Subject: Robotic lawn mower for small and middling gardens

Hello,

Our dealers want a robotic lawn mower for owners who won't bury a boundary wire. Please design one for 20,000 a year.

It should mow 500 m² on one charge, running 2.5 hours, on slopes up to 40%. We want a cut at least 200 mm wide. The owner sets its height from a phone, from 25 mm or lower to 80 mm or higher. Starting and unlocking must also work at the mower itself.

To pass between beds and fit a shed shelf, it may be 750 mm long, 500 wide and 350 high. One person carries it, so 15 kg is the limit, with a safe grip away from the blades. It lives outdoors and gets hosed down, underneath too: IP45.

It must satisfy IEC 60335-2-107. The blades must stand still within 2 seconds when someone presses stop, lifts the mower or tips it over. It must notice a push of 30 N from any side.

Some things are fixed:
- Our charging station gives 28 V, 3 A. The mower drives onto its tongue nose first. The tongue is 75 mm wide and 11 thick, its middle 137 above the ground, with contacts underneath, 48 apart.
- Our garden battery: 21.6 V, 6.4 Ah, 160 x 60 x 46 mm, 0.68 kg.
- The navigation set: a computer (85 x 56 x 18), a satellite receiver (50 x 30 x 10) with a 45 mm square antenna that needs open sky, and a camera (14 x 14), range finder and lamp (8 mm across each) that look ahead.

The shop price is 999 euros, so the works cost must stay below 350, battery and navigation included.

We mould plastics and assemble by hand. We have no equipment for welding plastics.

Kind regards,
Head of garden products

## Design

**What the garden asks of the drive**

I reckon with 13 kg. On a 40% slope the weight pulls back with 13 × 9.81 × 0.37 = 47 N. Rolling on grass, at 8% of the load, adds 9.5 N. With wheels 224 mm over the lugs, each of two driven wheels needs 57 × 0.112 / 2 = 3.2 N m. A 42 mm brushless motor with a 71:1 planetary gearbox gives 3.5 N m rated and 7 peak. A 250 mm wheel would need 3.6 N m, more than the rating.

At 40 rpm the mower runs at 0.47 m/s. In 2.5 hours, with lanes of 200 mm and a quarter of the time lost in turns, it covers about 630 m².

The battery holds 21.6 × 6.4 = 138 Wh, so the mean draw may be 55 W. Computer, receiver, sensors and fan take about 11 W, the wheels about 9 W (10 N × 0.47 m/s at an efficiency of about a half) and their brakes, held open, 3 W, which leaves 32 W for cutting.

**Two driven wheels, two casters**

Four driven wheels would grip better. But each gear motor weighs 0.82 kg even without a brake: two more bring the mower to 14.6 kg and add two of the dearest bought parts. The cost aim settles it: two driven wheels at the rear, two free casters in front. The battery lies crosswise 60 mm behind the drive axle, where its weight helps the driven wheels.

Each axle runs in two 12 x 28 x 8 bearings, 19 mm apart. If three times the mower's weight, 380 N, lands on one wheel, the outer bearing carries 380 × 48 / 19 = 960 N, well within its static rating of about 2 kN. The axle sees 65 MPa there.

The casters hang on bent 8 mm stainless rods. Their wheels are two equal halves held by screws, since we can't weld them.

**A shell that feels, a chassis that stays dry**

A fixed body with a sprung strip at the nose would be simple, but it wouldn't feel a push from behind. I separate the two jobs. A sealed chassis holds everything electrical except the charging contacts and their socket. Over it floats a shell on four rubber posts, with 8 mm of travel forward and back. Magnets on the shell pass sensors under the chassis cover, so no hole is needed.

The posts together give about 7 N/mm, and the sensors are to trip at about 3 mm, or 20 N. At full speed the mower carries 0.5 × 13 × 0.47² = 1.4 J. The posts absorb only 0.5 × 7 × 8² = 224 N mm, or 0.22 J. Two ribbed pegs under the shell therefore end the travel in slots on the cover.

The charging contacts sit on the shell, behind a slot in its nose, because slot and contacts must move together. One cable crosses to the chassis, through a screw plug.

**Cutting with little power**

A rigid bar blade passes every stone's blow to the motor shaft. I use a disc with three free blades of about 2.6 g, which swing back. They sweep 220 mm. At 3,000 rpm each pulls on its screw with about 24 N. The motor is rated at 0.28 N m; the 32 W budget means about 0.08 N m on average, so there is reserve for thick grass. Stopping the disc in 2 seconds takes about 0.1 N m, which I expect of the motor with its windings shorted.

The blade circle stays about 100 mm inside the shell's sides. That is to keep feet away, which the standard's foot probe must show, but leaves an uncut strip along walls.

**Setting the height**

Raising the chassis on its wheels would mean lifting 13 kg and a mechanism at every wheel. Instead only the cutter moves, with its motor in a moulded cup, on a screw with 2 mm lead turned by a stepper. The screw holds its height without current. The lift is rated at 80 N, which takes about 0.07 N m at the screw, and the moving parts weigh less than 20 N. The cut runs from 20 to 90 mm.

Two 8 mm rods guide the cup. Only the left one has a close bearing; the right one runs in a slot and stops the cup turning. Two close bores would bind if the moulding's pitch were slightly off.

A rubber bellows closes the gap round the cup. A lip seal sliding on the cup would collect grass.

**The stack under the dome**

The stepper stands above the lift frame and reaches 277 mm above the ground. The satellite antenna goes just ahead of it on a hump of the cover, under a polycarbonate dome with no metal over it. This stack sets the height of 317 mm. The dome's snout holds camera, range finder and lamp behind one window, with a foam seal that keeps the lamp's light out of the camera. Behind the dome come eight keys with a display, then a 64 x 47 mm stop button.

**Stopping without software**

Two magnets in the button act on two sensors. These clear a latch that cuts the motors' supply and shorts the windings of wheel and blade motors, past the controller. The caster stems drop 10 mm when the nose is lifted, which other sensors report to the controller; a tilt sensor, which clears the latch too, covers tipping. I leave out a friction brake for the blades to save cost.

The wheels do need brakes. Shorted windings resist only while they turn, so a stopped mower would creep down a slope. Each wheel motor therefore has a spring-applied brake at its rear end, which closes when its current stops. A 40% slope asks 47 × 0.112 / 2 = 2.6 N m of each wheel. A brake of 0.08 N m on the motor's shaft gives 0.08 × 71 = 5.7 N m there, still below the gearbox's peak of 7. It makes the motor 28 mm longer and 0.15 kg heavier.

**Materials and processes at 20,000 a year**

This volume pays for injection moulds. Most visible outer pieces are ASA, which stands sun. The tub, the largest chassis piece, is glass-filled polypropylene: polyamide would be stronger but dearer, and ribs are to make up the stiffness, which has to be worked out for the carrying load. Glass-filled polyamide is kept for handle, drive housings, motor cup and disc. Walls are mostly 2.4 to 3.5 mm, with draft and cored bosses for thread-forming screws.

Left and right drives are the same assembly. Foam pieces and windows are die-cut from sheet, which needs no mould. Axles are turned, the wheel hubs are sintered to their lobed shape, and the lift frame is stamped from galvanised steel.

Motors, bearings, shaft seals, sponge cords, battery and navigation set are bought.

**Water, heat and cables**

The cover presses a 4 mm sponge cord down to 2.8 mm with 16 screws. A membrane under the nose lets the chassis breathe. Computer and receiver sit on a finned aluminium plate with a fan that stirs the air inside.

The blade motor's lead has a loop for the lift. Leads to the cover are long enough for it to stand 120 mm above the tub while still plugged in.

**Assembly and service**

The wheel drives are built aside and screwed in from the sides. The lift follows from above, then bellows and guard from below, casters, boards and the finished cover. Handle, battery, hatch, wheels and disc come next. The shell snaps onto the posts, and the bumper with the charging block is screwed on from below. The battery comes out through a hatch with five screws; each blade has one screw.

**Check against the brief**

- Size: met, 657 x 451 x 317 mm against 750 x 500 x 350.
- Mass: met, 13 kg reckoned against 15: 12.3 kg of pieces, brakes included, and 0.7 kg for harness and soldered parts.
- Cut: met, 220 mm wide against 200, and 20 to 90 mm high against 25 to 80, set by motor. The phone can reach it through the computer's Wi-Fi or Bluetooth, but the app is still to be written.
- Slope: the torque isn't shown yet. It takes 3.2 N m a wheel against 3.5 rated when it drives straight, and in a turn one wheel may need up to 6.4 of its 7 peak; both margins are under a tenth and rest on the guessed 8% for rolling. That has to be measured on wet grass, and above about 13% the gear motors must be stronger. Grip is to be tested: if the rear wheels carry two thirds of the weight, they need a friction coefficient of about 0.7, which wet grass may not give. If it doesn't, the tyres need sharper lugs first. If these slip too, four driven wheels need only 57 / 118 = 0.48, but also a new front in place of the casters and their lift sensors, and at 14.6 kg they leave just 0.4 kg below the limit.
- 2.5 hours and 500 m²: to be tested; both rest on the 55 W mean.
- Station, battery and navigation set: met in their nominal sizes, and the station's 28 V, 3 A feed a charger that gives the battery at most 25.2 × 2.7 = 68 W, which leaves 16 of the 84 W for its losses. The tongue passes a slot about 83 x 15 mm, but with less than 1 mm of room above it, and in soft ground the wheels may sink by more. The slot can't grow upward, since the chassis lies only 2 mm above the charging block. So the instructions ask for firm slabs, level with the ground, on which both the station and the docked mower's wheels stand; docking on them is to be tested. Whether owners can be asked for slabs is your decision, still open; if not, the chassis's nose must be raised to give the slot room.
- Start and unlocking at the mower: the eight keys and the display allow both, a code included; the firmware for them doesn't exist yet.
- Grip: strength not shown yet. The handle is laid out for 250 N, twice the weight, but the bending of its bar and the pull on its four screws in the tub need a sum. It sits at the tail, away from the disc, and is safe only once a lift there stops the blades.
- IP45: to be tested.
- IEC 60335-2-107: missed as long as a lift by the tail doesn't stop the blades; the rest is to be tested.
- Blades still in 2 seconds: to be tested for the stop button, a lift by the nose and tipping; missed for a lift by the tail alone. Only the tilt sensor notices that, and it must let a 40% slope pass, or 22°, at which the drive wheels already hang about 120 mm up. The drive wheels need lift sensors too, which clear the latch once they lose their load; how the drives can drop and stay sealed is to be worked out.
- 30 N from any side: to be tested in front, behind and on the flanks ahead of the drive wheels; missed on the flanks from the drive wheels to the tail. The shell swings sideways about its tail pegs, so 30 N level with the axle moves the sensors' magnets only about 1.3 mm, against 4.3 mm from in front. The pegs' slots must give way sideways too, with one more magnet and sensor at the tail; the room beside the wheels has to be worked out.
- Cost: not costed; pieces, moulds and assembly must be priced against the 350 euros before release. The polypropylene tub, two-wheel drive, equal left and right drives and die-cut pieces serve it. The two wheel brakes add to it, but without them a stopped mower would creep on a slope.
- No plastics welding: met, with screws, snaps, glue and overmoulding.

The model that follows doesn't have the drive wheels' lift sensors or the tail's push sensor yet, and they hold up its release. Sharper lugs and a driven front depend on the test of grip.

design.py (build123d, millimetres) builds the pieces and their assembly, and ends with product, the parts list, where each made piece names the folder of its shop programs. Its other words: bodies: what moves as one, the first standing still; joins: how the copies of a body hold; joints: a tree, each at 0 in the pose drawn; holds_by: the pair that keeps a setting, or hand, or load; lifted: off the floor for this move; flexible: thin and springy; stops: copies that meet at the end of a range; couples: gears, screws, belts and cables; rolls: how it runs on the floor; springs: their two ends; cables: drawn only; order: each copy with the way it comes from, and how far; show: about six seconds of the product at work; along: threaded on before the wire is fixed; slings: cloth or cord fast to two bodies; yearly: how many are made in a year; spec: the ratings, loads, sizes and flows of such a product; turn: leaves its place by turning; drives: what moves each axis; tools: tool points with their payload; unit: two parts of one bought reducer or screw. Part 1 of 4:

FILE: design.py
"""Robotic lawn mower: a sealed chassis on two drive wheels and two casters, a powered cutting height, and a floating shell.
The nose points to -y, +x is the mower's left side, and the drive axle lies over y = 0."""

import math
from functools import cache
from itertools import accumulate

from build123d import *


CASE, WALL, THIN = 3.5, 3, 2.4  # walls of the large, middling and small mouldings
CASE_R, WALL_R, THIN_R, ROOT_R, NARROW_R = 1.8, 1.5, 1.2, 1, 0.8  # radii in the inside corners of those walls, at the roots of ribs and towers, and where more would sink
DRAFT, PIN_DRAFT = math.tan(math.radians(1)), math.tan(math.radians(0.55))
PILOT, CLEAR, BOSS = 3.1, 4.4, 8  # for 3.9 thread-forming screws
SMALL_PILOT, SMALL_CLEAR, SMALL_BOSS = 2.3, 3.3, 6  # for 2.9 ones
GASKET, GROOVE, BEAD = 1.4, 1.6, (1.4, 0.6, 0.8)  # the bellows' flanges, the gaps that they lie in, and the beads that seal there: root, crest and height
CORD, SMALL_CORD, CORD_LEFT, CORD_ROOM = 4, 3, 0.7, 1.35  # sponge cords; their squeezed height and their grooves' width, in diameters
PRESS, BOND = 0.08, 0.1  # on the diameter: how tight bushes and bearings sit in plastic, and the room for glue
BOARD, WASHER_T, CABLE_BEND = 1.6, 1.6, 3.2  # cables bend round so many diameters

# Shell. Stations from nose to tail: foot of the wall (x, y, z), flare of the skirt, shoulder (x, y, z), edge of the trim (x, y).
STATIONS = [
    ((0, -473, 56), 3, (0, -467, 177), (0, -449)),
    ((40, -468, 56), 3, (38, -462, 178), (33, -446)),
    ((80, -456, 56), 3, (76, -450, 181), (64, -435)),
    ((120, -437, 56), 3, (113, -429, 185), (94, -415)),
    ((156, -410, 56), 3, (145, -402, 188), (120, -391)),
    ((186, -380, 56), 3, (171, -373, 191), (140, -365)),
    ((202, -345, 56), 3, (185, -341, 194), (151, -335)),
    ((205, -305, 56), 4, (188, -303, 194), (151, -300)),
    ((203, -265, 56), 7, (186, -264, 191), (144, -264)),
    ((202, -225, 56), 10, (187, -225, 187), (143, -225)),
    ((205, -190, 56), 11, (191, -190, 181), (152, -192)),
    ((210, -163, 56), 10, (199, -163, 176), (166, -165)),
    ((220, -142, 56), 4, (215, -140, 178), (177, -139)),
    ((223, -115, 58), 2, (219, -115, 200), (181, -111)),
    ((223, -75, 70), 2, (218, -75, 233), (181, -73)),
    ((223, -35, 88), 2, (218, -35, 251), (179, -36)),
    ((223, 5, 105), 2, (218, 5, 255), (175, 5)),
    ((223, 45, 116), 2, (217, 45, 247), (172, 42)),
    ((222, 85, 120), 2, (214, 82, 230), (168, 73)),
    ((220, 121, 120), 4, (208, 113, 224), (159, 97)),
    ((208, 149, 120), 6, (191, 135, 229), (143, 115)),
    ((180, 163, 120), 8, (165, 149, 236), (122, 124)),
    ((140, 167, 120), 8, (128, 155, 238), (100, 125)),
    ((95, 167, 120), 8, (88, 153, 235), (78, 119)),
    ((48, 167, 120), 8, (45, 150, 234), (42, 113)),
    ((0, 167, 120), 8, (0, 150, 234), (0, 112))]
SHOULDER_CROWN = [0.03] * 8 + [0.04, 0.05, 0.06, 0.07, 0.08, 0.1, 0.12] + [0.13] * 5 + [0.1, 0.07, 0.04, 0.03, 0.03, 0.03]  # of the band's width
SKIRT_DROP, SKIRT_LAND, SHOULDER_BLEND = 12, 3, 4
ARCH = [(-134, 30), (-131, 75), (-127, 120), (-119, 165), (-98, 202), (-58, 232), (0, 245), (57, 231), (98, 195), (120, 156), (130, 124), (142, 100)]  # y, z
LEDGE, LEDGE_DROP, SEAM = 22, 5.2, 0.6  # the trim lies on this ledge
TRIM_SCREW_STATIONS, TRIM_BOSS = (2, 7, 11, 16, 21), 12.5
GATE_STATIONS, GATE_NOTCH = (8, 15), 10  # where the runners are cut out of the ledge
SIDE_RIBS, REAR_RIBS, BROW_RIB = range(-283, -140, 17), range(0, 188, 17), 6
SLOT_W, SLOT_H, SLOT_Z, MOUTH_W, MOUTH_H = 98, 22, 135.5, 83, 15

# Trim. Rows of its top: y, height on the centre line, x and z of the valley, z of the wing at one, two and three steps outside it.
ROOF = [(-460, 183, 200, 125, 110, 95, 80), (-420, 208, 196, 146, 130, 114, 98), (-380, 221, 190, 176, 160, 145, 130),
        (-330, 234, 180, 195, 182, 168, 154), (-270, 247, 162, 199, 190, 178, 164), (-222, 251, 143, 212, 204, 194, 180),
        (-170, 249, 123, 224, 222, 213, 200), (-115, 248, 107, 237, 245, 239, 227), (-65, 250, 97, 244, 260, 264, 257),
        (-15, 252, 90, 246, 264, 272, 269), (35, 254, 86, 247, 261, 267, 263), (85, 252, 85, 245, 255, 256, 249), (135, 244, 81, 240, 248, 246, 238)]
WING_STEP = 35
OPENING = [(0, -419), (28, -411), (56, -386), (80, -340), (93, -280), (89, -215), (79, -160), (76, -100), (76, -40), (74, 15), (66, 48), (42, 65), (0, 68)]
LIP = 8

# Bumper
BUMPER_PLAN = [(0, -482), (42, -477), (83, -464), (125, -444), (164, -418), (195, -386), (213, -350), (219, -312), (218, -270)]
BUMPER_LEAN = [4, 4, 4, 5, 5, 6, 7, 7, 7]
BUMPER_LOW, BUMPER_EDGE, BUMPER_TOP, BUMPER_END, BUMPER_CORNER = (52, 46), 97, 102, -293, 36
TEETH, TOOTH_PITCH, TOOTH_TIP, TOOTH_ROOT, COMB_TOP, COMB_CORNER = 19, 13.1, 4, 7, 79, 7
TOWERS, TOWER_BOSS = [(92, -428, 176), (152, -374, 182), (172, -336, 185)], 11.5
BUMPER_RIBS = [((131, -410), -50), ((160, -360), -28)]  # inner end, and direction
BUMPER_BOXES, BOX_SIZE, TOWER_COLLAR = [((168, -382), -36), ((193, -333), -8)], (13, 11), (13, 3)  # middle, and direction; across, high
BUMPER_SLOTS, SLOT_WIDTH, NOSE_PAD = [((112, -421), (141, -397)), ((177, -366), (185, -349))], 4, ((26, 20), (0, -438))
BUMPER_FLANGE = [(36, -424, 5), (41, -399, 5), (55, -399, 5), (72, -414, 5), (104, -410, 8), (141, -366, 8), (164, -349, 8), (164, -326, 3), (198, -326, 2), (198, -260, 2)]

# Charging block
BLOCK_W, BLOCK_Y, BLOCK_TOP, MOUTH_RAMP = 150, (-424, -382), 145, (7, 1.8)  # the roof is in line with the slot's top; its lead-in
BLOCK_SCREW, BLOCK_MOUNT, BLOCK_SOCKET, BLOCK_DRAIN = (63, -397), (48, -410), (-19, -397), (38, -389)
CONTACT_AT, CONTACT_SEAT, CONTACT_W, CONTACT_T = (24, -414), 118, 12, 0.3
CONTACT_TAIL, CONTACT_RUNS, CONTACT_ANGLES, CONTACT_BEND = 5, (11, 19, 5), (45, -70), 1.5
CONTACT_STOP, CONTACT_FREE = (-388.5, CONTACT_SEAT + 13.1), 1.5  # y and z of the rib that holds the leaf's tip down, by so many degrees

# Dome: an egg on a sloping seat. Each size has the share by which it fills out (+) or runs to a point (-).
SEAT_Y, SEAT_Z, SEAT_SLOPE = -79, 228, 0.105
APEX_Y, DOME_H, DOME_FULL, DOME_EGG = -281, 106, 0.52, 0.06
DOME_FRONT, DOME_REAR, DOME_SIDE = (108, 0.17), (195, -0.3), (77, 0.27)
DOME_FLANGE, DOME_PAD, DOME_COLLAR = 7, 3.6, (9.6, 2)
DOME_SCREWS = [(0, -79), (65, -141), (-65, -141), (84, -229), (-84, -229), (76, -324), (-76, -324), (43, -378), (-43, -378)]
SNOUT_Y, SNOUT_Z, SNOUT_W, SNOUT_H, SNOUT_R, SNOUT_RIM, WINDOW_T = -410.5, 235.5, 61, 27, 9, 2.2, 1.5
CARRIER_SIZE, CARRIER_Y, CARRIER_SCREW, LENS_PITCH, LENS_L, LAMP_D = (53, 19), -388, 22, 13.5, 16.5, 8
CAMERA, CAMERA_LENS, LIGHT_SEAL = (14, 14), 12, (40, 18.6, 2)  # board and lens holder; M12

# Key panel and stop button
DECK, PANEL_TOP, PANEL_W, PANEL_Y, PANEL_BORDER = 229, 240, 120, (-73, 0), 2.6
DISPLAY_AT, DISPLAY_SIZE = (0, -36.5), (48, 38)
KEY_X, KEY_PITCH, KEY_SIZE, KEYPAD = 41, 12.5, (9, 8.5), (15, 53)
KEY_BOARD, KEY_BOARD_Z, KEY_BOARD_SCREW, PANEL_SCREW = (98, 58), 227.9, (29.5, 24.5), (53.3, 22)
SEAL_WALL, SEAL_WALL_DIP = 1.4, (32, 10)  # between the panel's seal and the key board's opening; where it passes under the board's front edge
STOP_AT, STOP_SIZE, STOP_TOP, STOP_TRAVEL = (0, 27), (64, 47), 252, 6
STOP_SPRING_X, STOP_MAGNET_Y, STOP_PEG, STOP_SPRING = 20, 9, 5, (11.6, 0.7, 30)  # outside, wire, free length

# Chassis: corners (x, y, radius) of the left half at the rim
PLAN = [(42, -410, 30), (92, -378, 20), (120, -378, 25), (158, -320, 40), (158, -262, 30), (128, -205, 40), (128, -170, 40), (158, -110, 30), (158, 111, 48)]
RIM, RIM_T, RIM_W, TUB_DRAFT = 160, 6.9, 9, math.tan(math.radians(1.5))
RIM_SEAL, TONGUE = 3.6, (4.4, 1.5)  # how far the cord lies outside the wall; the cover's tongue that presses it
NOSE_FLOOR, FRONT_FLOOR, MID_FLOOR, ARC_FLOOR, REAR_FLOOR = 151, 108, 99, 93, 66
FLOOR_R = 2  # inside, between floor and wall
COVER_SCREWS = [(24, -421), (151, -350.5), (169, -290), (139, -188), (169, -70), (169, 52), (135, 116.5), (93, 122)]
CORNER_TUBE, TUBE_D, TUBE_FOOT, RAIL, FLOOR_DIMPLE = (166, 98), 16, 122, (121, -167, 91), (131, -271)
HANDLE_Z, HANDLE_Y, HANDLE_PLATE, HANDLE_WING, ARM_X, ARM_W = (77, 102), (135, 144), 4, (121, 136, 132), 73, 17  # the wing bends at the first x, and ends at x, y
HANDLE_SEAT, HANDLE_PITCH = 119, 10  # y of the bosses that the arms are screwed to
WELL_R, WELL_TOP, WELL_HOLE = 102, 126, 46
BAY, BAY_AT, BAY_TOP, BAY_WINDOW = (168, 63), (0, 60), 115, (50, 60)
BATTERY, BATTERY_PLAY, PAD_SIZE, PAD_X, PAD_T = (160, 60, 46), 0.8, (30, 36), 62, 4.5
HATCH_SIZE, HATCH_SCREWS, SKID_PITCH = (208, 88), [(0, 13), (104, 30), (-104, 30), (ARM_X, 105), (-ARM_X, 105)], 20
HATCH_RIB, HATCH_SEAL = (191, 76), 4  # the cord lies so far outside the bay
SWITCH_AT, SWITCH_HOLE = (129, 60), (13, 19.2)
VENT_AT, VENT_SCREW, VENT_WINDOW, FLOOR_GROMMET, GROMMET_HOLE = (-52, -338), 33, (41, 21), (41, -347), 14
FRONT_TOP, REAR_TOP, HUMP_TOP, COVER_R = 172, 202, 283, 4.5  # the last rounds the cover's outside corners
SPINE = [(37, -399, 40), (80, -342, 80), (94, -255, 150), (65, -92, 100), (63, 62, 22)]
ANTENNA_AT, GROUND_PLANE, ANTENNA_SCREW, ANTENNA_HOLE, NECK_AT = (0, -277), (76, 0.8), 31, 8, (0, -358)
HUMP, RADIO_ANTENNA = [((124, 204), 32, -236, 196), ((96, 128), 34, -258, HUMP_TOP)], (12, 70, 1)  # size, radius, y and z of its foot and top

# Floating mounts, sensors and boards
POSTS = [(118, -280, FRONT_TOP), (92, 32, REAR_TOP)]
POST_H, POST_BALL, POST_FOOT, POST_SCREW, SOCKET_TOP, FLOAT = 26, 6.5, 13, 19, 11.5, 8
STUD_NECK, STUD_FOOT, SOCKET_CATCH, SOCKET_SLITS = (6, 8), (10, 2), 0.3, 6  # across and down from the ball's centre; across and thick
PEG, PEG_D, PEG_RIBS, SWING = (116, 72, 222), 13, ((0, -40), (0, 24), (18, 0), (-18, 0)), 1.17  # the shell swings about its pegs until a tower of the bumper meets the rim
FENCE, FENCE_BASE = (219, 234), (28, 44)
BUMP_MAGNET, MAGNET = (110, -235, FRONT_TOP + 3), (10, 3)  # pegs and magnets stay clear when the posts bend and the shell sinks 2
BUMP_SENSOR = (BUMP_MAGNET[0] + 5, BUMP_MAGNET[1] + 6)  # on the slope of the field: a push from the front raises both, from behind lowers both, from a side parts them
HALL_BOARD, HALL_SCREW, HALL_BOSS, HALL_PILOT = (40, 14), 16, 5, 6.9
CABLE_FORK = (72, 95)
MAIN_BOARD, MAIN_BOARD_AT, MAIN_BOARD_Z = (200, 92), (0, 56), 142
MAIN_BOARD_HOLES = [(x, -24) for x in (-80, -27, 27, 80)] + [(x, 32) for x in (-80, 0, 80)]
SOCKETS = {"left wheel": (56, -38), "lift": (28, -39), "blade": (0, -38), "computer": (-28, -38), "right wheel": (-56, -38), "switch": (93, -2), "battery": (92, 22),
           "charger": (27, 40), "home": (11, 41), "casters": (-12, 41), "cover": (-42, 41)}  # on the motor board
HALL_HOLES, HALL_SOCKET, KEY_SOCKET, DISPLAY_PINS = [(HALL_SCREW, 0), (-HALL_SCREW, 0)], (8, 3.5), (18, 20), 17
SPREADER, SPREADER_AT, SPREADER_Z, SPREADER_SCREW = (150, 72, 3), (0, -328), 150, (68, 28)
FIN, FINS, FAN_LAND = (1.6, 18), (0, 5.3, 10.6, 16, 35.2), (6, 4)  # thick and high; where they stand, each side; the lands that the fan is screwed to
FAN, FAN_PITCH, FAN_HUB, FAN_DUCT, FAN_TAP = (40, 10), 32, 21, 37.4, 8
COMPUTER, COMPUTER_X, COMPUTER_SCREW = (85, 56, 18), -18, (29, 24.5)
RECEIVER, RECEIVER_X, RECEIVER_SCREW = (30, 50, 10), 45, 22
RECEIVER_SOCKETS = {"satellites": (8, 16), "radio": (-8, 16)}

# Wheel drives. Their own z points outward from the housing's face.
WHEEL_R, TREAD_R, RIM_R, CAP_R, WHEEL_X, WHEEL_W, LUGS = 112, 103, 98.5, 95, 178, 42, 16
TYRE_W, TREAD_MID, LUG_START = 41.5, 22, 11.25  # the two rows of lugs meet at TREAD_MID
WEB_Z, HUB_Z, SPOKE_W, BADGE_R, PRY_R = 24, (8, 27.5), 43, 32, 87
HUB_D, HUB_ROOT, HUB_LOBES, LOBE_D, LOBE_Z, HUB_PLAY = 18, 21, 8, 4.4, (12, 23), 0.06
GATE_FLAT = CAP_R + 0.1  # on the wheel cover's bead
DRIVE_X, NOTCH_X, NOTCH_W = 145, 134, 80
GEARBOX, GEARBOX_SCREW, WHEEL_MOTOR, GEAR_RATIO = (50, 52), 21, (42, 76), 71  # the motor's last 28 mm hold its brake
DRIVE_SCREW, O_RING, O_RING_GROOVE, HOUSING_R, HOUSING_L = 36, (53, 2), 1.55, 35.4, 39.5
AXLE_THREAD, AXLE_RELIEF, AXLE_COLLAR, SPIGOT_Z, AXLE_IN, CLIP_GROOVE = (8, 1.25), (6.2, 2), 15, 0.5, -13, (11.5, 1.1)  # M8; DIN 471
AXLE_D, AXLE_FLATS, GEARBOX_SOCKET, AXLE_END, WHEEL_BEARING, BEARING_Z, SEAL_Z = 12, 8.5, (10, 8), 72, (12, 28, 8), (3, 22), 32

# Casters
CASTER_X, CASTER_Y, TRAIL, CASTER_R, CASTER_W, CASTER_SCREW = 121, -343, 22, 41, 42, 29
ROD, ROD_BEND, CRANK_X, CRANK_Z, STEM_DROP = 8, 10, -38, 89, 10  # the stem drops when the nose is lifted
BUSH_SEAT, BUSH_D, BUSH_FLANGE, CLIP_SEAT, CLIP_D, CLIP_BARB, CLIP_FLANGE = 4.5, 12, 1, 4, 9, 9.8, 0.8  # a flanged bush above, a clip bearing below
CASTER_TOWER, CASTER_CAP_Z, CASTER_CAP_TURN, CASTER_BEARING, CASTER_BEARING_Z = (103, 133), 151, 57, (8, 22, 7), 9
CAP_T, CAP_RING, CAP_SEAL_Z, CROSS_PIN = 3, (16, 1.5), 129, (2, 12)
STAYS, STAY_REACH, STAY_TOP, STAY_T = (0, -70, -123), (7, 40), 126, 2.2  # ribs that tie the left tower to the walls, by direction

# Cutter. Its own z counts from the underside of the blades.
DISC_Y, CUT_HEIGHT, CUT_RANGE = -162, 60, (20, 90)
DISC_R, DISC_Z, PIVOT_R, HUB_SCREW, GUARD_R = 94, 1.4, 84.5, 12, 99
BLADE, BLADE_TAIL, BLADE_HOLE, BLADE_BEVEL = (36, 18, 0.6), 11, 6, 20
CUP_R, CUP_FLOOR, CUP_TOP, MOTOR_Z, BLADE_MOTOR, MOTOR_SCREW, GUARD_SCREW = 41, 17, 119, 27, (52, 60), 19, 31
HUB_R, HUB_FLANGE, HUB_NECK, HUB_TOP, HUB_PILOT, SHAFT, SHAFT_FLAT, JOURNAL = 17, 8, 16, 16, 13, 8, 7, 12
INSERT, INSERT_FLANGE = (5.6, 6), (7.9, 0.8)  # its hole and its length
GUIDE, LEAD_Y, LEAD, NUT_Z, HOME_X = (32, -56), -66, 2, 133.5, 60
HOME_AT = (HOME_X, DISC_Y - 4)  # of the Hall board, whose plug lies beside the magnet's arm
GUIDE_Z, FRAME, FRAME_FOOT, FRAME_SCREW, STEPPER_SCREW = (130, 241), (92, 46, 2), (140, 66), 58, 15.5
GUIDE_SLOT, ROD_SPIGOT, TOMMY, DOWEL, DOWEL_Y = (9.8, 8.2), (6, 1.8), (3, 3.5), 4, 14  # the rod's cross hole and its height
OVERRUN = 0.5  # past each end of the range, the carriage stops at both rods: on their sockets below, with its sleeves on the frame above
ROD_SOCKET_Z = [CUT_RANGE[0] - OVERRUN + CUP_TOP - flange for flange in (CLIP_FLANGE, 0)]  # left and right
SLEEVE_Z = [GUIDE_Z[1] - CUT_RANGE[1] - OVERRUN - flange for flange in (BUSH_FLANGE, 0)]
FOLDS, FOLD_R, BELLOWS_T, CLAMP_SCREW, CLAMP_T = 5, (45, 55.5), 1.2, 69, 3.6
BEAD_R, CLAMP_RIB = (37, 60), (2.4, 5)  # under the cup and under the tub; thick and high


# ---------------------------------------------------------------- shapes that many pieces use

UP, DOWN = Vector(0, 0, 1), Vector(0, 0, -1)


def pairs(points):
    """Each point, and its mirror image on the right side."""
    return [(side * p[0], *p[1:]) for p in points for side in (1, -1)]


def fours(half, at=(0, 0)):
    return [(at[0] + i * half[0], at[1] + j * half[1]) for i in (1, -1) for j in (1, -1)]


def circle_of(radius, count, start=0, at=(0, 0)):
    turns = [math.radians(start + 360 * k / count) for k in range(count)]
    return [(at[0] + radius * math.cos(t), at[1] + radius * math.sin(t)) for t in turns]


def whole(half):
    """The corners of a symmetric outline, from those of its left half."""
    return [*half, *((-x, *rest) for x, *rest in half[::-1] if x)]


def oblong(size, radius, at=(0, 0)):
    return [(at[0] + i * size[0] / 2, at[1] + j * size[1] / 2, radius) for i, j in ((1, -1), (1, 1), (-1, 1), (-1, -1))]


def outline(corners, grow=0, z=0):
    """A wire through counter-clockwise corners (x, y, radius), grown outward."""
    spots, bends = [Vector(c[0], c[1], z) for c in corners], []
    for k, spot in enumerate(spots):
        a, b = (spot - spots[k - 1]).normalized(), (spots[(k + 1) % len(spots)] - spot).normalized()
        turn, out = math.atan2(a.cross(b).Z, a.dot(b)), (a + b).normalized().cross(UP)
        spot, side = spot + out * (grow / math.cos(turn / 2)), math.copysign(1, turn)
        radius = max(corners[k][2] + side * grow, 0.3) if corners[k][2] else 0
        reach = radius * math.tan(abs(turn) / 2)
        bends.append((spot - a * reach, spot - out * (side * radius * (1 / math.cos(turn / 2) - 1)), spot + b * reach, radius))
    edges = []
    for k, (start, middle, end, radius) in enumerate(bends):
        edges += [Edge.make_line(bends[k - 1][2], start)] + ([Edge.make_three_point_arc(start, middle, end)] if radius else [])
    return Wire(edges)


def prism(corners, root, tip, grow=0, draft=DRAFT):
    """An outline drawn from height root to height tip, narrowing by its draft."""
    return Solid.make_loft([outline(corners, grow, root), outline(corners, grow - draft * abs(tip - root), tip)], ruled=True)


def across(corners, grow=0, reach=300):
    """A side outline (y, z, radius) drawn right across the mower."""
    return Solid.extrude(Face(Plane.YZ.offset(-reach) * outline(corners, grow)), (2 * reach, 0, 0))


def ring_of(corners, middle, width, root, tip, draft=DRAFT):
    """A rib or groove that follows an outline at the offset middle, narrowing from root to tip."""
    return prism(corners, root, tip, middle + width / 2, draft) - prism(corners, root, tip, middle - width / 2, -draft)


def cord(path, d):
    """A sponge cord, its ends glued together, as it lies in its groove."""
    with BuildPart() as seal:
        with BuildSketch(Plane(path @ 0, z_dir=path % 0)):
            Circle(d / 2)
        sweep(path=path, is_frenet=True)
    return seal.part


def boss(at, root, tip, d, draft=DRAFT):
    """A round boss or cored hole, d across at its tip and wider at its root."""
    plane = Plane((at[0], at[1], root), x_dir=(1, 0, 0), z_dir=UP if tip > root else DOWN)
    length = abs(tip - root)
    return Solid.make_cone(d / 2 + draft * length, d / 2, length, plane) if draft else Solid.make_cylinder(d / 2, length, plane)


def bore(at, z0, z1, d):
    return boss(at, z0, z1, d, 0)


def pilot(at, mouth, floor, d):
    """The cored hole for a thread-forming screw, d across at its mouth."""
    return boss(at, mouth - math.copysign(0.1, floor - mouth), floor, d - 2 * PIN_DRAFT * abs(floor - mouth), PIN_DRAFT)


def seat(at, mouth, floor, d, grip):
    """A cored hole that is straight for the last part, which grips, and widens from there to its mouth."""
    start = floor + math.copysign(grip, mouth - floor)
    return bore(at, start, floor, d) + boss(at, mouth, start, d)


def bush_seats(at, low, high):
    """A sleeve's bore: a neck at its foot, over which the clip bearing snaps, and a seat for the flanged bush at its top."""
    d = BUSH_D - PRESS
    return [boss(at, low - 1, low + 0.5, CLIP_D, 0.5), bore(at, low, low + CLIP_SEAT, CLIP_D), boss(at, high, low + CLIP_SEAT, CLIP_BARB + 0.6, PIN_DRAFT),
            bore(at, high, high - BUSH_SEAT, d), boss(at, high + 1, high - 0.5, d, 0.5)]


def rib(a, b, root, tip, thick=1.6):
    """A drafted rib between two points of the plan."""
    a, b = Vector(a[0], a[1]), Vector(b[0], b[1])
    side, lean = (b - a).normalized().cross(UP) * (thick / 2), DRAFT * 0.6
    return prism([(p.X, p.Y, 0) for p in (a + side, b + side, b - side, a - side)], root, tip, lean * abs(tip - root), lean)


def blade(points, normal, widths):
    """A plate on a flat outline, as thick at each corner as widths says."""
    return Solid.make_loft([Wire.make_polygon([Vector(p) + Vector(normal) * (side * w / 2) for p, w in zip(points, widths)]) for side in (-1, 1)], ruled=True)


def section(points):
    """The half section (radius, z) of a round piece."""
    return Face(Wire.make_polygon([(r, 0, z) for r, z in points]))


def marks_of(points):
    return [0, *accumulate((Vector(b) - Vector(a)).length for a, b in zip(points, points[1:]))]


def half_ring(points, marks):
    """A smooth line from nose to tail on the left side, square to the middle plane at both ends."""
    points = [Vector(p) for p in points]
    ends = [Vector(points[1].X / marks[1], 0, 0), Vector(-points[-2].X / (marks[-1] - marks[-2]), 0, 0)]
    return Edge.make_spline(points, ends, parameters=marks, scale=False)


def resampled(points, marks):
    """The points of a half ring, with one more between each two, and their marks."""
    line, fine = half_ring(points, marks), [m for a, b in zip(marks, marks[1:]) for m in (a, (a + b) / 2)] + marks[-1:]
    return [Vector(line.geom_adaptor().Value(m)) for m in fine], fine


def inward(points):
    """At each point of a half ring, the level direction into it."""
    ways = [UP.cross(b - a).normalized() for a, b in zip(points, points[2:])]
    return [Vector(0, 1, 0), *ways, Vector(0, -1, 0)]


def band(rings, marks):
    return Shell.make_loft([Wire([half_ring(ring, marks)]) for ring in rings], ruled=len(rings) == 2).faces()[0]


def sewn(faces):
    """The solid within the faces of its left half and their mirror images."""
    return Solid(Shell([*faces, *(face.mirror(Plane.YZ) for face in faces)])).fix()


def hit(faces, start, way):
    """Where a ray first meets the faces, and their normal there, turned against the ray."""
    start, way = Vector(start), Vector(way)
    ahead = [found for face in faces for found in face.find_intersection_points(Axis(start, way)) if (found[0] - start).dot(way) > 0]
    spot, normal = min(ahead, key=lambda found: (found[0] - start).length)
    return spot, normal * -math.copysign(1, normal.dot(way))


def hanging(solid, faces, at, depth):
    """A boss under a sloping skin, ended inside the wall."""
    spot, normal = hit(faces, (at[0], at[1], 400), DOWN)
    return solid.split(Plane(spot - normal * depth, z_dir=normal), Keep.BOTTOM)


def with_mirrors(solids):
    return [*solids, *(solid.mirror(Plane.YZ) for solid in solids)]


def creases(solid, inside=True):
    """The sharp edges of a solid: its inside corners, or its outside ones. The outside corners of a room are the inside ones of the walls round it."""
    normals = {}
    for face in solid.faces():
        for edge in face.edges():
            normals.setdefault(edge, []).append(face.normal_at(edge @ 0.5))
    return ShapeList(edge for edge, (a, *b) in normals.items() if b and a.get_angle(b[0]) > 20 and (a.cross(b[0]).dot(edge % 0.5) < 0) == inside)


def new_creases(builder, inside=True):
    """Those that the last feature has made."""
    last = set(builder.edges(Select.LAST))
    return creases(builder.part, inside).filter_by(lambda edge: edge in last)


def rounded(solid, radius, way=UP):
    """A solid with the edge round its end face rounded."""
    return solid.fillet(radius, solid.faces().sort_by(Axis((0, 0, 0), way))[-1].edges())


# ---------------------------------------------------------------- floating shell

@cache
def roof_faces():
    """The trim's top without its right wing: the whole deck, the wing over the left wheel, and between them the valley."""
    ys = [row[0] for row in ROOF]
    line = lambda place: Wire([Edge.make_spline([place(*row) for row in ROOF], parameters=ys)])
    decks = [line(lambda y, top, x, z, *_: (share * x, y, top + (z - top) * share ** 2)) for share in (-1, 0, 1)]
    wings = [line(lambda y, top, x, *z: (x + k * WING_STEP, y, z[k])) for k in range(4)]
    return Shell.make_loft(decks).faces()[0], Shell.make_loft(wings).faces()[0]


@cache
def roof_z(x, y):
    return hit(roof_faces(), (abs(x), y, 400), DOWN)[0].Z


def on_roof(points, ways, inset, drop):
    spots = [p + w * inset for p, w in zip(points, ways)]
    return [Vector(p.X, p.Y, roof_z(p.X, p.Y) - drop) for p in spots]


@cache
def shell_lines():
    marks = marks_of([s[2][:2] for s in STATIONS])
    (foot, fine), (shoulder, _), (edge, _) = (resampled([s[k] for s in STATIONS], marks) for k in (0, 2, 3))
    between = lambda values: [v for a, b in zip(values, values[1:]) for v in (a, (a + b) / 2)] + values[-1:]
    return foot, between([s[1] for s in STATIONS]), shoulder, edge, between(SHOULDER_CROWN), fine


@cache
def shell_faces():
    """The left half of the shell, band by band: up the outside, over the ledge, and down the inside."""
    foot, flare, shoulder, edge, crown, marks = shell_lines()
    ways, edge_ways = inward(foot), inward(edge)
    skirt = lambda share, drop, inset=0: [p + w * (inset - f * share) - UP * drop for p, w, f in zip(foot, ways, flare)]
    hem, land = skirt(1, SKIRT_DROP, -0.3), skirt(1, SKIRT_DROP - SKIRT_LAND)
    top = on_roof(edge, edge_ways, 0, 0)
    bulge = [Vector(s.X - t.X, s.Y - t.Y).normalized() * (t.Z - s.Z) + UP * math.hypot(s.X - t.X, s.Y - t.Y) for s, t in zip(shoulder, top)]
    arc = lambda share: [s + (t - s) * share + b * (4 * c * share * (1 - share)) for s, t, b, c in zip(shoulder, top, bulge, crown)]
    below = [s + (f - s).normalized() * SHOULDER_BLEND for s, f in zip(shoulder, foot)]
    above, middle = arc(0.1), arc(0.55)
    blend = [(a + b) / 4 + s / 2 for a, b, s in zip(above, below, shoulder)]
    wall, brow = band([foot, below], marks), band([above, middle, top], marks)
    within = lambda face, ring: [p - (n := face.normal_at(p)) * math.copysign(CASE, n.Z) for p in ring]
    square = lambda ring: [Vector(0, ring[0].Y, ring[0].Z), *ring[1:-1], Vector(0, ring[-1].Y, ring[-1].Z)]
    in_foot = [p + w * CASE - UP for p, w in zip(foot, ways)]
    behind_step = [arc(1 - CASE * (1 + brow.normal_at(t).cross(UP).length) / (t - s).dot(w))[k] for k, (s, t, w) in enumerate(zip(shoulder, top, edge_ways))]
    in_below, in_above, in_middle, in_top = (square(within(*pair)) for pair in ((wall, below), (brow, above), (brow, middle), (brow, behind_step)))
    step, ledge = on_roof(edge, edge_ways, 0.15, LEDGE_DROP), on_roof(edge, edge_ways, LEDGE, LEDGE_DROP)
    under_ledge, under_step = on_roof(edge, edge_ways, LEDGE + 0.3, LEDGE_DROP + CASE), on_roof(edge, edge_ways, -2.2, LEDGE_DROP + CASE)
    in_hem = skirt(1, SKIRT_DROP, CASE)
    runs = dict(land=[hem, land], flare=[land, skirt(0.3, 5.5), foot], blend=[below, blend, above], step=[top, step], ledge=[step, ledge],
                ledge_edge=[ledge, under_ledge], under_ledge=[under_ledge, under_step], under_step=[under_step, in_top], in_brow=[in_top, in_middle, in_above],
                in_blend=[in_above, in_below], in_wall=[in_below, in_foot], in_flare=[in_foot, in_hem], hem=[in_hem, hem])
    return dict(wall=wall, brow=brow, **{name: band(rings, marks) for name, rings in runs.items()})


@cache
def trim_screws():
    """Where the trim's bosses end, on the left side."""
    edge = shell_lines()[3]
    middle = on_roof(edge, inward(edge), LEDGE / 2, TRIM_BOSS)
    return [tuple(round(v, 1) for v in middle[2 * k]) for k in TRIM_SCREW_STATIONS]


@cache
def gate_notches():
    edge = shell_lines()[3]
    inner = on_roof(edge, inward(edge), LEDGE + 0.3, LEDGE_DROP + CASE)
    return pairs([tuple(inner[2 * k]) for k in GATE_STATIONS])


def bumper_side(back=0, corner=BUMPER_CORNER):
    """The bumper as seen from the side."""
    return [(-520, 20, 0), (BUMPER_END + 2 - back, 20, 0), (BUMPER_END - 4 - back, BUMPER_TOP, corner), (-520, BUMPER_TOP, 0)]


def shell_rib(start, way, low, high, depth):
    """A rib that grows out of the wall from height low, turns the shoulder, and runs in under the brow."""
    faces, way = shell_faces(), Vector(way)
    inside = [faces[name] for name in ("in_wall", "in_blend", "in_brow", "under_step", "under_ledge")]
    heel, knee = (hit(inside, (*start, z), way)[0] for z in (low, high))
    middle = hit(inside, (*start, (low + high) / 2), way)[0]
    elbow, side = knee - way * depth, way.cross(UP)
    sunk = lambda start, ray: (found := hit(inside, start, ray))[0] - found[1] * 1.4
    vault = [sunk(elbow - UP * 3, way * lean + UP) for lean in (1.2, 0.7, 0.35, 0)]
    brow = [sunk(elbow - way * (BROW_RIB * k) - UP * 3, UP) for k in (1, 2, 3)]
    elbow += UP * (vault[-1].Z - knee.Z - BROW_RIB - 1.4)
    corners = [heel + way * 1.2, middle + way * 1.2, knee + way * 1.2, *vault, *brow, brow[-1] - UP * 3, elbow, heel - way * 2 - UP * 0.2]
    corners = [p - side * (p - heel).dot(side) for p in corners]
    rise = lambda p: 2 * PIN_DRAFT * (p.Z - low)
    taper = rise(corners[-3]) / (heel - corners[-3]).dot(way)  # it is as thin at its inner end as at its foot
    return blade(corners, side, [1.1 + rise(p) + taper * (p - heel).dot(way) for p in corners])


@cache
def shell_body():
    """The shell before the charging slot is cut."""
    faces, shoulder = shell_faces(), shell_lines()[2]
    under_shoulder = lambda x, y: min(shoulder, key=lambda s: math.hypot(s.X - x, s.Y - y)).Z - 9
    arch = Edge.make_spline([(0, y, z) for y, z in ARCH])
    back = Wire.make_polygon([arch @ 1, (0, ARCH[-1][0] + 2, ARCH[0][1]), arch @ 0], close=False)
    with BuildPart() as shell:
        add(sewn(list(faces.values())))
        extrude(Face(Wire([arch, *back.edges()])), 300, both=True, mode=Mode.SUBTRACT)
        add(across(bumper_side()), mode=Mode.SUBTRACT)
        add(with_mirrors([shell_rib((0, y), (1, 0, 0), 64, under_shoulder(190, y), 7) for y in SIDE_RIBS]))
        middle, *ribs = [shell_rib((x or 0.5, 0), (0, 1, 0), 126, under_shoulder(x, 150), 9) for x in REAR_RIBS]
        add([*with_mirrors(ribs), middle])
        add(with_mirrors([hanging(boss(p, p[2] + 14, p[2] - THIN, 11.6), [faces["ledge"]], p, 1.4) for p in trim_screws()]
                         + [hanging(boss(p, 215, p[2], BOSS - 0.4, PIN_DRAFT), [faces["brow"]], p, 1.5) for p in TOWERS]))
        add([hole for p in pairs(trim_screws()) for hole in (boss(p, p[2] + 16, p[2], 7.4), bore(p, p[2] + 1, p[2] - 4, SMALL_CLEAR))]
            + [pilot(p, p[2], p[2] + TOWER_BOSS, PILOT) for p in pairs(TOWERS)], mode=Mode.SUBTRACT)
    return shell.part


NOSE = Plane((0, STATIONS[0][0][1], SLOT_Z), x_dir=(-1, 0, 0), z_dir=(0, 1, 0))  # looks into the slot


def slot_cutter(start=-5):
    ends = [(start, 14 - 0.7 * start, 2.5 - 0.12 * start), (22, -1.4, -0.1)]
    return Solid.make_loft([NOSE * outline(oblong((SLOT_W + wide, SLOT_H + high), 2), 0, z) for z, wide, high in ends], ruled=True)


def make_shell():
    with BuildPart() as shell:
        add(shell_body())
        add([slot_cutter(), *(bore(p, p[2] - 8, p[2] + 10, GATE_NOTCH) for p in gate_notches())], mode=Mode.SUBTRACT)
    return shell.part


def make_slot_liner():
    """The inner step of the charging slot is a piece of its own"""
    wall = [shell_faces()["in_wall"]]
    rows = [[hit(wall, (max(abs(x), 0.01), -300, z), (0, -1, 0))[0].Y for x in range(-60, 61, 15)] for z in (SLOT_Z - 20, SLOT_Z + 20)]
    lines = [Wire([Edge.make_spline([(x, y + 0.05, z) for x, y in zip(range(-60, 61, 15), row)])]) for row, z in zip(rows, (SLOT_Z - 20, SLOT_Z + 20))]
    with BuildPart() as liner:
        add(Solid.extrude(Shell.make_loft(lines, ruled=True).faces()[0], (0, 4, 0)))
        add(NOSE * prism(oblong((SLOT_W + 14, SLOT_H + 12), 4), 30, 0), mode=Mode.INTERSECT)
        add(NOSE * prism(oblong((MOUTH_W, MOUTH_H), 2), 0, 30, 1.2, 0.07), mode=Mode.SUBTRACT)
    return liner.part


def peg_rib(reach):
    """Leads a collision from the peg into the trim's skin."""
    way, low = reach.normalized(), FENCE[1] + 3
    top = [Vector(p.X, p.Y, roof_z(p.X, p.Y) - 1.8) for p in (Vector(PEG) + way * 5 + (reach - way * 5) * share for share in (0, 0.5, 1))]
    corners = [*top, top[-1] - UP * WALL, Vector(PEG[0], PEG[1], low) + way * 9, Vector(PEG[0], PEG[1], low) + way * 5]
    return blade(corners, way.cross(UP), [1.8 + 0.022 * (p.Z - low) for p in corners])


def make_trim():
    edge, marks = shell_lines()[3], shell_lines()[5]
    opening, open_marks = resampled(OPENING, marks_of(OPENING))
    ways = inward(opening)
    plan = lambda ring, m: Face(Wire([(half := half_ring(ring, m)), half.mirror(Plane.YZ)]))
    lip = [on_roof(opening, ways, inset, drop) for inset, drop in ((-0.3, 1), (2.2, LIP), (0.2, LIP), (-2.8, 1.6))]
    deck, wing = roof_faces()
    skin = Shell([deck, wing, wing.mirror(Plane.YZ)])
    sockets = [(x, y, z + POST_H + SOCKET_TOP) for x, y, z in POSTS]
    magnet_z = BUMP_MAGNET[2]
    with BuildPart() as trim:
        add([Solid.extrude(face, DOWN * CASE) for face in skin.faces()])
        extrude(plan([p + w * SEAM for p, w in zip(edge, inward(edge))], marks), 300, dir=UP, mode=Mode.INTERSECT)
        extrude(plan(opening, open_marks), 300, dir=UP, mode=Mode.SUBTRACT)
        add(sewn([band([lip[k - 1], lip[k]], open_marks) for k in range(4)]))
        corners = creases(trim.part).sort_by(SortBy.LENGTH)
        fillet(corners[:2] + corners[-2:], WALL_R)  # the valleys between deck and wings, and the root of the lip
        add(with_mirrors([hanging(boss(p, p[2] + 16, p[2], SMALL_BOSS), roof_faces(), p, 1.5) for p in trim_screws() + sockets]
                         + [hanging(boss(p, 260, p[2], PEG_D, PIN_DRAFT), roof_faces(), p, 1.5) for p in (PEG, BUMP_MAGNET)]))
        add(with_mirrors([peg_rib(Vector(reach)) for reach in PEG_RIBS]))
        add([pilot(p, p[2], p[2] + 7.7, SMALL_PILOT) for p in pairs(trim_screws() + sockets)]
            + [bore(p, magnet_z, magnet_z + MAGNET[1], MAGNET[0] + BOND) for p in pairs([BUMP_MAGNET])]
            + with_mirrors([hanging(boss(p, p[2] - 1, roof_z(*p[:2]), 8.4, PIN_DRAFT), roof_faces(), p, WALL) for p in (PEG, BUMP_MAGNET)]), mode=Mode.SUBTRACT)
    return trim.part


def bumper_body(wall=0):
    """The bumper as a solid, or the room in it."""
    rows = [Vector(p) for p in BUMPER_PLAN]
    ways = [Vector(0, 1, 0), *(UP.cross(b - a).normalized() for a, b in zip(rows, rows[2:])), Vector(-1, 0, 0)]
    meet = [Vector(f) + (Vector(s) - Vector(f)) * ((BUMPER_TOP - f[2]) / (s[2] - f[2])) for f, _, s, _ in STATIONS[:len(rows)]]
    edge = [p + w * lean for p, w, lean in zip(rows, ways, BUMPER_LEAN)]
    low = [p - w * (0.3 * lean) for p, w, lean in zip(rows, ways, BUMPER_LEAN)]
    top = [e + w * (1.4 * (m - e).dot(w)) for e, m, w in zip(edge, meet, ways)]
    marks = marks_of([(-p.X, p.Y) for p in rows[:0:-1]] + rows)

    def ring(points, z, inset):
        spots = [Vector(p.X, p.Y, z) + w * inset for p, w in zip(points, ways)]
        line = Edge.make_spline([Vector(-p.X, p.Y, z) for p in spots[:0:-1]] + spots, parameters=marks)
        return Wire([line, Edge.make_line(line @ 1, line @ 0)])

    plan = Solid.make_loft([ring(low, 33, wall), ring(edge, BUMPER_EDGE - 0.6 * wall, wall), ring(top, BUMPER_TOP + 2 - 0.6 * wall, wall)], ruled=True)
    ends = [(-230, 14, 55), (-204, 0, BUMPER_CORNER), (204, 0, BUMPER_CORNER), (230, 14, 55)]
    body = plan & Solid.make_loft([Plane.YZ.offset(x) * outline(bumper_side(back, r), -wall) for x, back, r in ends], ruled=True)
    return body.solids()[0] if wall else body.solids()[0].split(BUMPER_SOLE, Keep.TOP)


BUMPER_SOLE = Plane((0, BUMPER_PLAN[0][1], BUMPER_LOW[0]), x_dir=(1, 0, 0), z_dir=(0, BUMPER_LOW[0] - BUMPER_LOW[1], BUMPER_END - BUMPER_PLAN[0][1]))


def bumper_block():
    """The bumper and its screw towers, still solid."""
    with BuildPart() as block:
        add([bumper_body(), *(boss(p, BUMPER_TOP - 1, p[2], 12.2, PIN_DRAFT) for p in pairs(TOWERS))])
        fillet(creases(block.part), ROOT_R)
    return block.solid()


def bumper_hollow():
    """All that is taken out of it: the room between its ribs, the gaps of the comb, the opening in its flange and the screw wells."""
    skin, front = bumper_body().faces(), Plane.XZ.offset(400)
    top, low = (TOOTH_PITCH - TOOTH_ROOT) / 2, (TOOTH_PITCH - TOOTH_TIP) / 2 + 0.5
    teeth, ribs = [], []
    for x in [(k - TEETH // 2) * TOOTH_PITCH for k in range(TEETH)]:
        nose = [hit(skin, (x + 0.01, -520, z), (0, 1, 0))[0].Y + 2 for z in (56, 94)]
        reach = 20 if abs(x) > TOWERS[0][0] - BOSS else 34
        corners = [(x, nose[0], 53), (x, nose[0] + 12, 53), (x, nose[0] + reach, BUMPER_TOP - 2), (x, nose[1] + 8, BUMPER_TOP - 2), (x, nose[1], 94)]
        teeth.append(blade(corners, (1, 0, 0), [2.4 + 0.022 * (z - 53) for _, _, z in corners]))
    for start, turn in BUMPER_RIBS:
        way = Vector(1, 0).rotate(Axis.Z, turn)
        heel, knee = (hit(skin, (*start, z), way)[0] - way * 2 for z in (58, 94))
        corners = [heel, heel - way * 4, Vector(*start, BUMPER_TOP - 2), knee - way * 8 + UP * 6, knee]
        ribs += with_mirrors([blade(corners, way.cross(UP), [1.5 + 0.022 * (p.Z - 58) for p in corners])])
    ceiling, last = BUMPER_TOP - CASE, TEETH / 2 * TOOTH_PITCH
    boxes = [Pos(at) * Rot(0, 0, turn) * ring_of(oblong(BOX_SIZE, 0), -0.8, 2, ceiling + 1, ceiling - 20, 0.6 * DRAFT) for at, turn in BUMPER_BOXES]
    slots = [rib(a, b, ceiling + CASE + 1, ceiling - 1, SLOT_WIDTH).mirror(Plane.XY.offset(ceiling + CASE / 2)) for a, b in BUMPER_SLOTS]
    sole = BUMPER_LOW[0] - 1.5
    corner = [(last, 40, 0), (last + 20, 40, 0), (last + 20, sole, 0), (last + low - 0.7, sole, COMB_CORNER), (last + top - 0.1, COMB_TOP - 2, 0), (last, COMB_TOP - 2, 0)]
    with BuildPart() as hollow:
        add(bumper_body(CASE))
        fillet(creases(hollow.part, inside=False).filter_by_position(Axis.Z, COMB_TOP - 19, BUMPER_TOP), CASE_R)
        add(teeth, mode=Mode.SUBTRACT)
        fillet(new_creases(hollow, inside=False).filter_by(lambda edge: abs((edge @ 0).X - (edge @ 1).X) < 1), NARROW_R)
        add([*ribs, *with_mirrors(boxes), prism(oblong(NOSE_PAD[0], 1, NOSE_PAD[1]), ceiling + 1, ceiling - 1)], mode=Mode.SUBTRACT)
        add([boss(p, ceiling + 1, ceiling - TOWER_COLLAR[1], TOWER_COLLAR[0]) for p in pairs(TOWERS[1:])] + [boss(p, ceiling + 1, ceiling - 2, 10) for p in pairs([BLOCK_MOUNT])], mode=Mode.SUBTRACT)
        for x in [(k - TEETH / 2) * TOOTH_PITCH for k in range(TEETH + 1)]:
            extrude(Face(front * outline([(x - low, 40, 0), (x + low, 40, 0), (x + top, COMB_TOP, 1.5), (x - top, COMB_TOP, 1.5)])), 100, dir=(0, -1, 0))
        add(with_mirrors([Solid.extrude(Face(front * outline(corner)), (0, -100, 0)), *slots]))
        add(prism(whole(BUMPER_FLANGE), 30, 110, 1.2))
        add([hole for p in pairs(TOWERS) for hole in (boss(p, 85, p[2] - CASE, 8.2, PIN_DRAFT), bore(p, p[2] - 5, p[2] + 1, CLEAR))]
            + [hole for p in pairs([BLOCK_MOUNT]) for hole in (bore(p, 96, 104, SMALL_CLEAR), bore(p, 95, ceiling, 6.6))] + [bore(NOSE_PAD[1], 96, 104, 3)])
    return hollow.part


def make_bumper():
    with BuildPart() as bumper:
        add(bumper_block())
        add(bumper_hollow(), mode=Mode.SUBTRACT)
    return bumper.part


# ---------------------------------------------------------------- dome

def seat_z(y):
    return SEAT_Z + SEAT_SLOPE * (y - SEAT_Y)


SEAT = Plane((0, SEAT_Y, SEAT_Z), x_dir=(1, 0, 0), z_dir=(0, -SEAT_SLOPE, 1))
DOME_MARKS = list(range(13))

def dome_ring(share, grow=0, lift=None):
    """Half a ring of the dome, from share 0 at its apex to 1 at its foot; lift is its height over the seat."""
    front, rear, side = (size * (share - full * share ** 3) / (1 - full) for size, full in (DOME_FRONT, DOME_REAR, DOME_SIDE))
    if lift is None:
        lift = WALL + (DOME_H + min(grow, 0)) * (1 - share ** 2) * (1 + DOME_FULL * share ** 2)
        grow *= share
    tail = min(grow, 0) if lift > WALL else 0  # keeps the wall of the flat tail as thick as the rest
    turns = [math.pi * k / 12 for k in DOME_MARKS]
    plan = [((side + grow) * math.sin(t) * (1 + DOME_EGG * share * math.cos(t)) * (0 < k < 12),
             APEX_Y + (rear - front) / 2 * share - ((rear + front) / 2 + grow) * math.cos(t) + tail * (1 - math.cos(t)) / 2) for k, t in enumerate(turns)]
    return [Vector(x, y, seat_z(y) + lift) for x, y in plan]


def dome_outline(grow, lift):
    half = half_ring(dome_ring(1, grow, lift), DOME_MARKS)
    return Wire([half, half.mirror(Plane.YZ)])


def dome_solid(grow, foot):
    rings = [dome_ring(share, grow) for share in (foot, 0.95, 0.87, 0.77, 0.65, 0.52, 0.39, 0.26, 0.14, 0.02)]
    skin = band(rings, DOME_MARKS)
    caps = [Face(Wire([(half := half_ring(ring, DOME_MARKS)), half.mirror(Plane.YZ)])) for ring in (rings[0], rings[-1])]
    return Solid(Shell([skin, skin.mirror(Plane.YZ), *caps])).fix()


SNOUT = Plane((0, SNOUT_Y, SNOUT_Z), x_dir=(-1, 0, 0), z_dir=(0, 1, 0))  # looks into the snout
SNOUT_SHAPE = oblong((SNOUT_W, SNOUT_H), SNOUT_R)


@cache
def dome_body():
    """The dome before its snout is added."""
    with BuildPart() as dome:
        add(dome_solid(0, 1.003))
        extrude(Face(dome_outline(DOME_FLANGE, 0)), WALL, dir=UP)
        fillet(creases(dome.part), WALL_R)
        add([boss(p, seat_z(p[1]) - 2, seat_z(p[1]) + DOME_PAD + DOME_COLLAR[1], DOME_COLLAR[0]).split(SEAT, Keep.TOP) for p in DOME_SCREWS])
        add(dome_solid(-WALL, 1.02), mode=Mode.SUBTRACT)
        add([hole for p in DOME_SCREWS for hole in (bore(p, seat_z(p[1]) - 3, seat_z(p[1]) + 5, SMALL_CLEAR), boss(p, seat_z(p[1]) + 8, seat_z(p[1]) + DOME_PAD, 6.2))], mode=Mode.SUBTRACT)
    return dome.part


def snout_and_holes():
    """The snout, ended within the dome's wall, and the holes that are formed from the front."""
    boss_z, screws = CARRIER_Y - SNOUT_Y, pairs([(CARRIER_SCREW, 0)])
    with BuildPart() as snout:
        add([SNOUT * prism(SNOUT_SHAPE, 0, 45, 0, -2.2 * DRAFT), dome_solid(-0.1, 1.003)])
        fillet(creases(snout.part), WALL_R)
        add(SNOUT * prism(SNOUT_SHAPE, -1, 46, 3, -2.2 * DRAFT), mode=Mode.INTERSECT)
        add([SNOUT * prism(SNOUT_SHAPE, 0, 46, -SNOUT_RIM - 1, PIN_DRAFT), SNOUT * prism(SNOUT_SHAPE, 0, WINDOW_T, -SNOUT_RIM, 0)], mode=Mode.SUBTRACT)
        add([SNOUT * boss(p, 44, boss_z, SMALL_BOSS) for p in screws])
        add(dome_solid(-WALL / 2, 1.01), mode=Mode.SUBTRACT)
    return snout.part, [SNOUT * prism(oblong((34, 12), 5), 10, 42), *(SNOUT * pilot(p, boss_z, boss_z + 8, SMALL_PILOT) for p in screws)]


def make_dome():
    snout, holes = snout_and_holes()
    with BuildPart() as dome:
        add(dome_body())
        add(snout)
        add(holes, mode=Mode.SUBTRACT)
    return dome.part


def make_snout_window():
    with BuildPart() as window:
        add(prism(SNOUT_SHAPE, 0, WINDOW_T, -SNOUT_RIM - 0.2, 0))
    return window.part


LAMPS, SLEEVE_TOP = pairs([(LENS_PITCH, 0)]), CARRIER_Y - SNOUT_Y - WINDOW_T - CORD_LEFT * LIGHT_SEAL[2]


def make_sensor_carrier():
    """Holds camera, range finder and headlight in line. Its sleeves press into the light seal on the window."""
    camera = oblong(CAMERA, 0.5)
    with BuildPart() as carrier:
        add(prism(oblong(CARRIER_SIZE, 6), 0, THIN))
        add([prism(camera, 1, SLEEVE_TOP, 2, PIN_DRAFT), *(boss(at, 1, SLEEVE_TOP, LAMP_D + 2.8, PIN_DRAFT) for at in LAMPS)])
        add([prism(camera, SLEEVE_TOP + 1, THIN, 0.3, PIN_DRAFT), prism(camera, 0, THIN + 1, -1.5, 0)]
            + [hole for at in LAMPS for hole in (bore(at, 0, 5, LAMP_D - 3), boss(at, SLEEVE_TOP + 1, THIN, LAMP_D + BOND, PIN_DRAFT))], mode=Mode.SUBTRACT)
        with Locations((CARRIER_SCREW, 0, THIN), (-CARRIER_SCREW, 0, THIN)):
            Hole(SMALL_CLEAR / 2)
    return carrier.part


def make_light_seal():
    """Black foam, stuck behind the window: no light passes from lamp or range finder to the camera."""
    with BuildPart() as seal:
        with BuildSketch():
            RectangleRounded(*LIGHT_SEAL[:2], 3)
            Circle(CAMERA_LENS / 2, mode=Mode.SUBTRACT)
            with Locations(*LAMPS):
                Circle(LAMP_D / 2 - 0.6, mode=Mode.SUBTRACT)
        extrude(amount=LIGHT_SEAL[2])
    return seal.part


def lens_unit(d, lens):
    with BuildPart() as unit:
        revolve(section([(0, 0), (d / 2 - 0.4, 0), (d / 2, 0.4), (d / 2, LENS_L), (lens / 2 + 0.8, LENS_L), (lens / 2, LENS_L - 0.8), (0, LENS_L - 0.2)]), Axis.Z)
    return unit.part


def make_camera():
    """Sensor board and lens holder, with the lens screwed in."""
    with BuildPart() as camera:
        add([prism(oblong(CAMERA, 0.5), 0, 10, 0, 0), lens_unit(CAMERA_LENS, 8)])
    return camera.part


def make_range_finder():
    return lens_unit(LAMP_D, 3)


def make_headlight():
    return lens_unit(LAMP_D, 5.6)


def round_the_seat(grow, z=0):
    """A line round the dome's foot, in the plane of the seat."""
    half = half_ring([(p.X, (p.Y - SEAT_Y) * math.hypot(1, SEAT_SLOPE), z) for p in dome_ring(1, grow, 0)], DOME_MARKS)
    return Wire([half, half.mirror(Plane.YZ)])


def make_dome_seal():
    return cord(round_the_seat(0, SMALL_CORD / 2), SMALL_CORD)


# ---------------------------------------------------------------- key panel and stop button

PANEL = whole([(0, PANEL_Y[0] + 6, 40), (22, PANEL_Y[0], 20), (PANEL_W / 2, PANEL_Y[0], 12), (PANEL_W / 2, PANEL_Y[1], 12)])
STOP_SHAPE = oblong(STOP_SIZE, 4)
KEYS = [(k - 1.5) * KEY_PITCH for k in range(4)]
STOP_FLANGE, STOP_MAGNET_Z, STOP_SPRINGS = PANEL_TOP - THIN, DECK + STOP_TRAVEL + 0.2, pairs([(STOP_SPRING_X, STOP_AT[1])])


def make_panel():
    frame = oblong((STOP_SIZE[0] + 10, STOP_SIZE[1] + 10), 8, STOP_AT)
    with BuildPart() as panel:
        add([prism(PANEL, DECK, PANEL_TOP, 0, 2 * DRAFT), prism(frame, DECK, PANEL_TOP, 0, 2 * DRAFT)])
        add([rounded(prism(PANEL, DECK - 1, PANEL_TOP - THIN, -THIN, 2 * DRAFT), THIN_R),
             prism(oblong((STOP_SIZE[0] + 5.2, STOP_SIZE[1] + 3.4), 4, (0, STOP_AT[1] + 1)), DECK - 1, STOP_FLANGE)], mode=Mode.SUBTRACT)
        add([boss(p, PANEL_TOP - 1, DECK, SMALL_BOSS) for p in fours(PANEL_SCREW, DISPLAY_AT)]
            + [boss(p, PANEL_TOP - 1, KEY_BOARD_Z + BOARD, SMALL_BOSS) for p in fours(KEY_BOARD_SCREW, DISPLAY_AT)])
        add([pilot(p, DECK, DECK + 8, SMALL_PILOT) for p in fours(PANEL_SCREW, DISPLAY_AT)]
            + [pilot(p, KEY_BOARD_Z + BOARD, PANEL_TOP - 1.9, SMALL_PILOT) for p in fours(KEY_BOARD_SCREW, DISPLAY_AT)], mode=Mode.SUBTRACT)
        add(ring_of(PANEL, -PANEL_BORDER, 0.8, PANEL_TOP + 0.1, PANEL_TOP - 0.3), mode=Mode.SUBTRACT)
        add([prism(oblong(STOP_SIZE, 4, STOP_AT), STOP_FLANGE - 1, PANEL_TOP + 1, 0.3, 0), prism(oblong(DISPLAY_SIZE, 2, DISPLAY_AT), PANEL_TOP - 1, PANEL_TOP + 1, 0.2, 0),
             prism(oblong(DISPLAY_SIZE, 2, DISPLAY_AT), PANEL_TOP - 4, PANEL_TOP, -2.5, 0),
             *(prism(oblong(KEY_SIZE, 1, (x, DISPLAY_AT[1] + y)), PANEL_TOP - 4, PANEL_TOP + 1, 0.25, 0) for x in (KEY_X, -KEY_X) for y in KEYS)], mode=Mode.SUBTRACT)
    return panel.part


def make_display_window():
    with BuildPart() as window:
        with BuildSketch():
            RectangleRounded(*DISPLAY_SIZE, 2)
        extrude(amount=1)
    return window.part


def make_keypad():
    """Four keys, each on a thin web. Its top is bonded under the panel, which seals the keys' holes, and its skirt stands on the key board."""
    top, shape = PANEL_TOP - THIN - KEY_BOARD_Z - BOARD, oblong(KEYPAD, 2)
    with BuildPart() as pad:
        add(prism(shape, 0, top))
        add([prism(shape, -1, top - 1.2, -1.4), *(prism(oblong(KEY_SIZE, 1, (0, y)), top + 1, top - 0.6, 1.1) for y in KEYS)], mode=Mode.SUBTRACT)
        add([solid for y in KEYS for solid in (prism(oblong(KEY_SIZE, 1, (0, y)), top - 0.8, top + THIN + 0.5), boss((0, y), top - 1, 2.7, 3))])
    return pad.part


def plain_board(size, holes, radius=3):
    with BuildPart() as board:
        with BuildSketch():
            RectangleRounded(*size, radius)
            with Locations(*holes):
                Circle(1.6, mode=Mode.SUBTRACT)
        extrude(amount=BOARD)
    return board.part


def make_key_board():
    return plain_board(KEY_BOARD, fours(KEY_BOARD_SCREW))


def make_display():
    with BuildPart() as display:
        with Locations((0, 0, 5)):
            Box(DISPLAY_SIZE[0] + 2, DISPLAY_SIZE[1] + 2, 2.8, align=(Align.CENTER, Align.CENTER, Align.MIN))
        with Locations((0, DISPLAY_PINS, 0), (0, -DISPLAY_PINS, 0)):
            Box(10, 2.5, 5, align=(Align.CENTER, Align.CENTER, Align.MIN))  # pin header and rest
    return display.part


def make_stop_button():
    """Its two magnets, north pole down, give 11 mT at the sensors under the deck, which trip at 14, after 1.5 mm.
    Pressed at an edge, it rocks on its lugs, for the pegs are loose enough: a magnet then still goes down by half the travel, to 19 mT."""
    low, high = DECK + STOP_TRAVEL, STOP_TOP
    pegs, magnets = [(STOP_SPRING_X, 0), (-STOP_SPRING_X, 0)], [(0, STOP_MAGNET_Y), (0, -STOP_MAGNET_Y)]
    with BuildPart() as button:
        add(prism(STOP_SHAPE, low, high, 0.1, 2 * DRAFT))
        fillet(button.edges().group_by(Axis.Z)[-1], 2)
        add(prism(oblong((STOP_SIZE[0] + 4, STOP_SIZE[1] - 8), 1), low, STOP_FLANGE))  # lugs under the panel keep it in
        add(rounded(prism(STOP_SHAPE, low - 1, high - THIN, -2, 2 * DRAFT), THIN_R), mode=Mode.SUBTRACT)
        add([boss(p, high - 1, low + 0.5, STOP_PEG + 3.6) for p in pegs] + [boss(p, high - 1, STOP_MAGNET_Z, MAGNET[0] + 2.4, 0.7 * DRAFT) for p in magnets])
        fillet(new_creases(button), NARROW_R)
        add([boss(p, low, high - THIN, STOP_PEG + 0.2, DRAFT / 2) for p in pegs]
            + [hole for p in magnets for hole in (boss(p, low, STOP_MAGNET_Z + MAGNET[1], MAGNET[0] + BOND), rounded(boss(p, low, high - THIN, 8.8), NARROW_R))], mode=Mode.SUBTRACT)
    return button.part
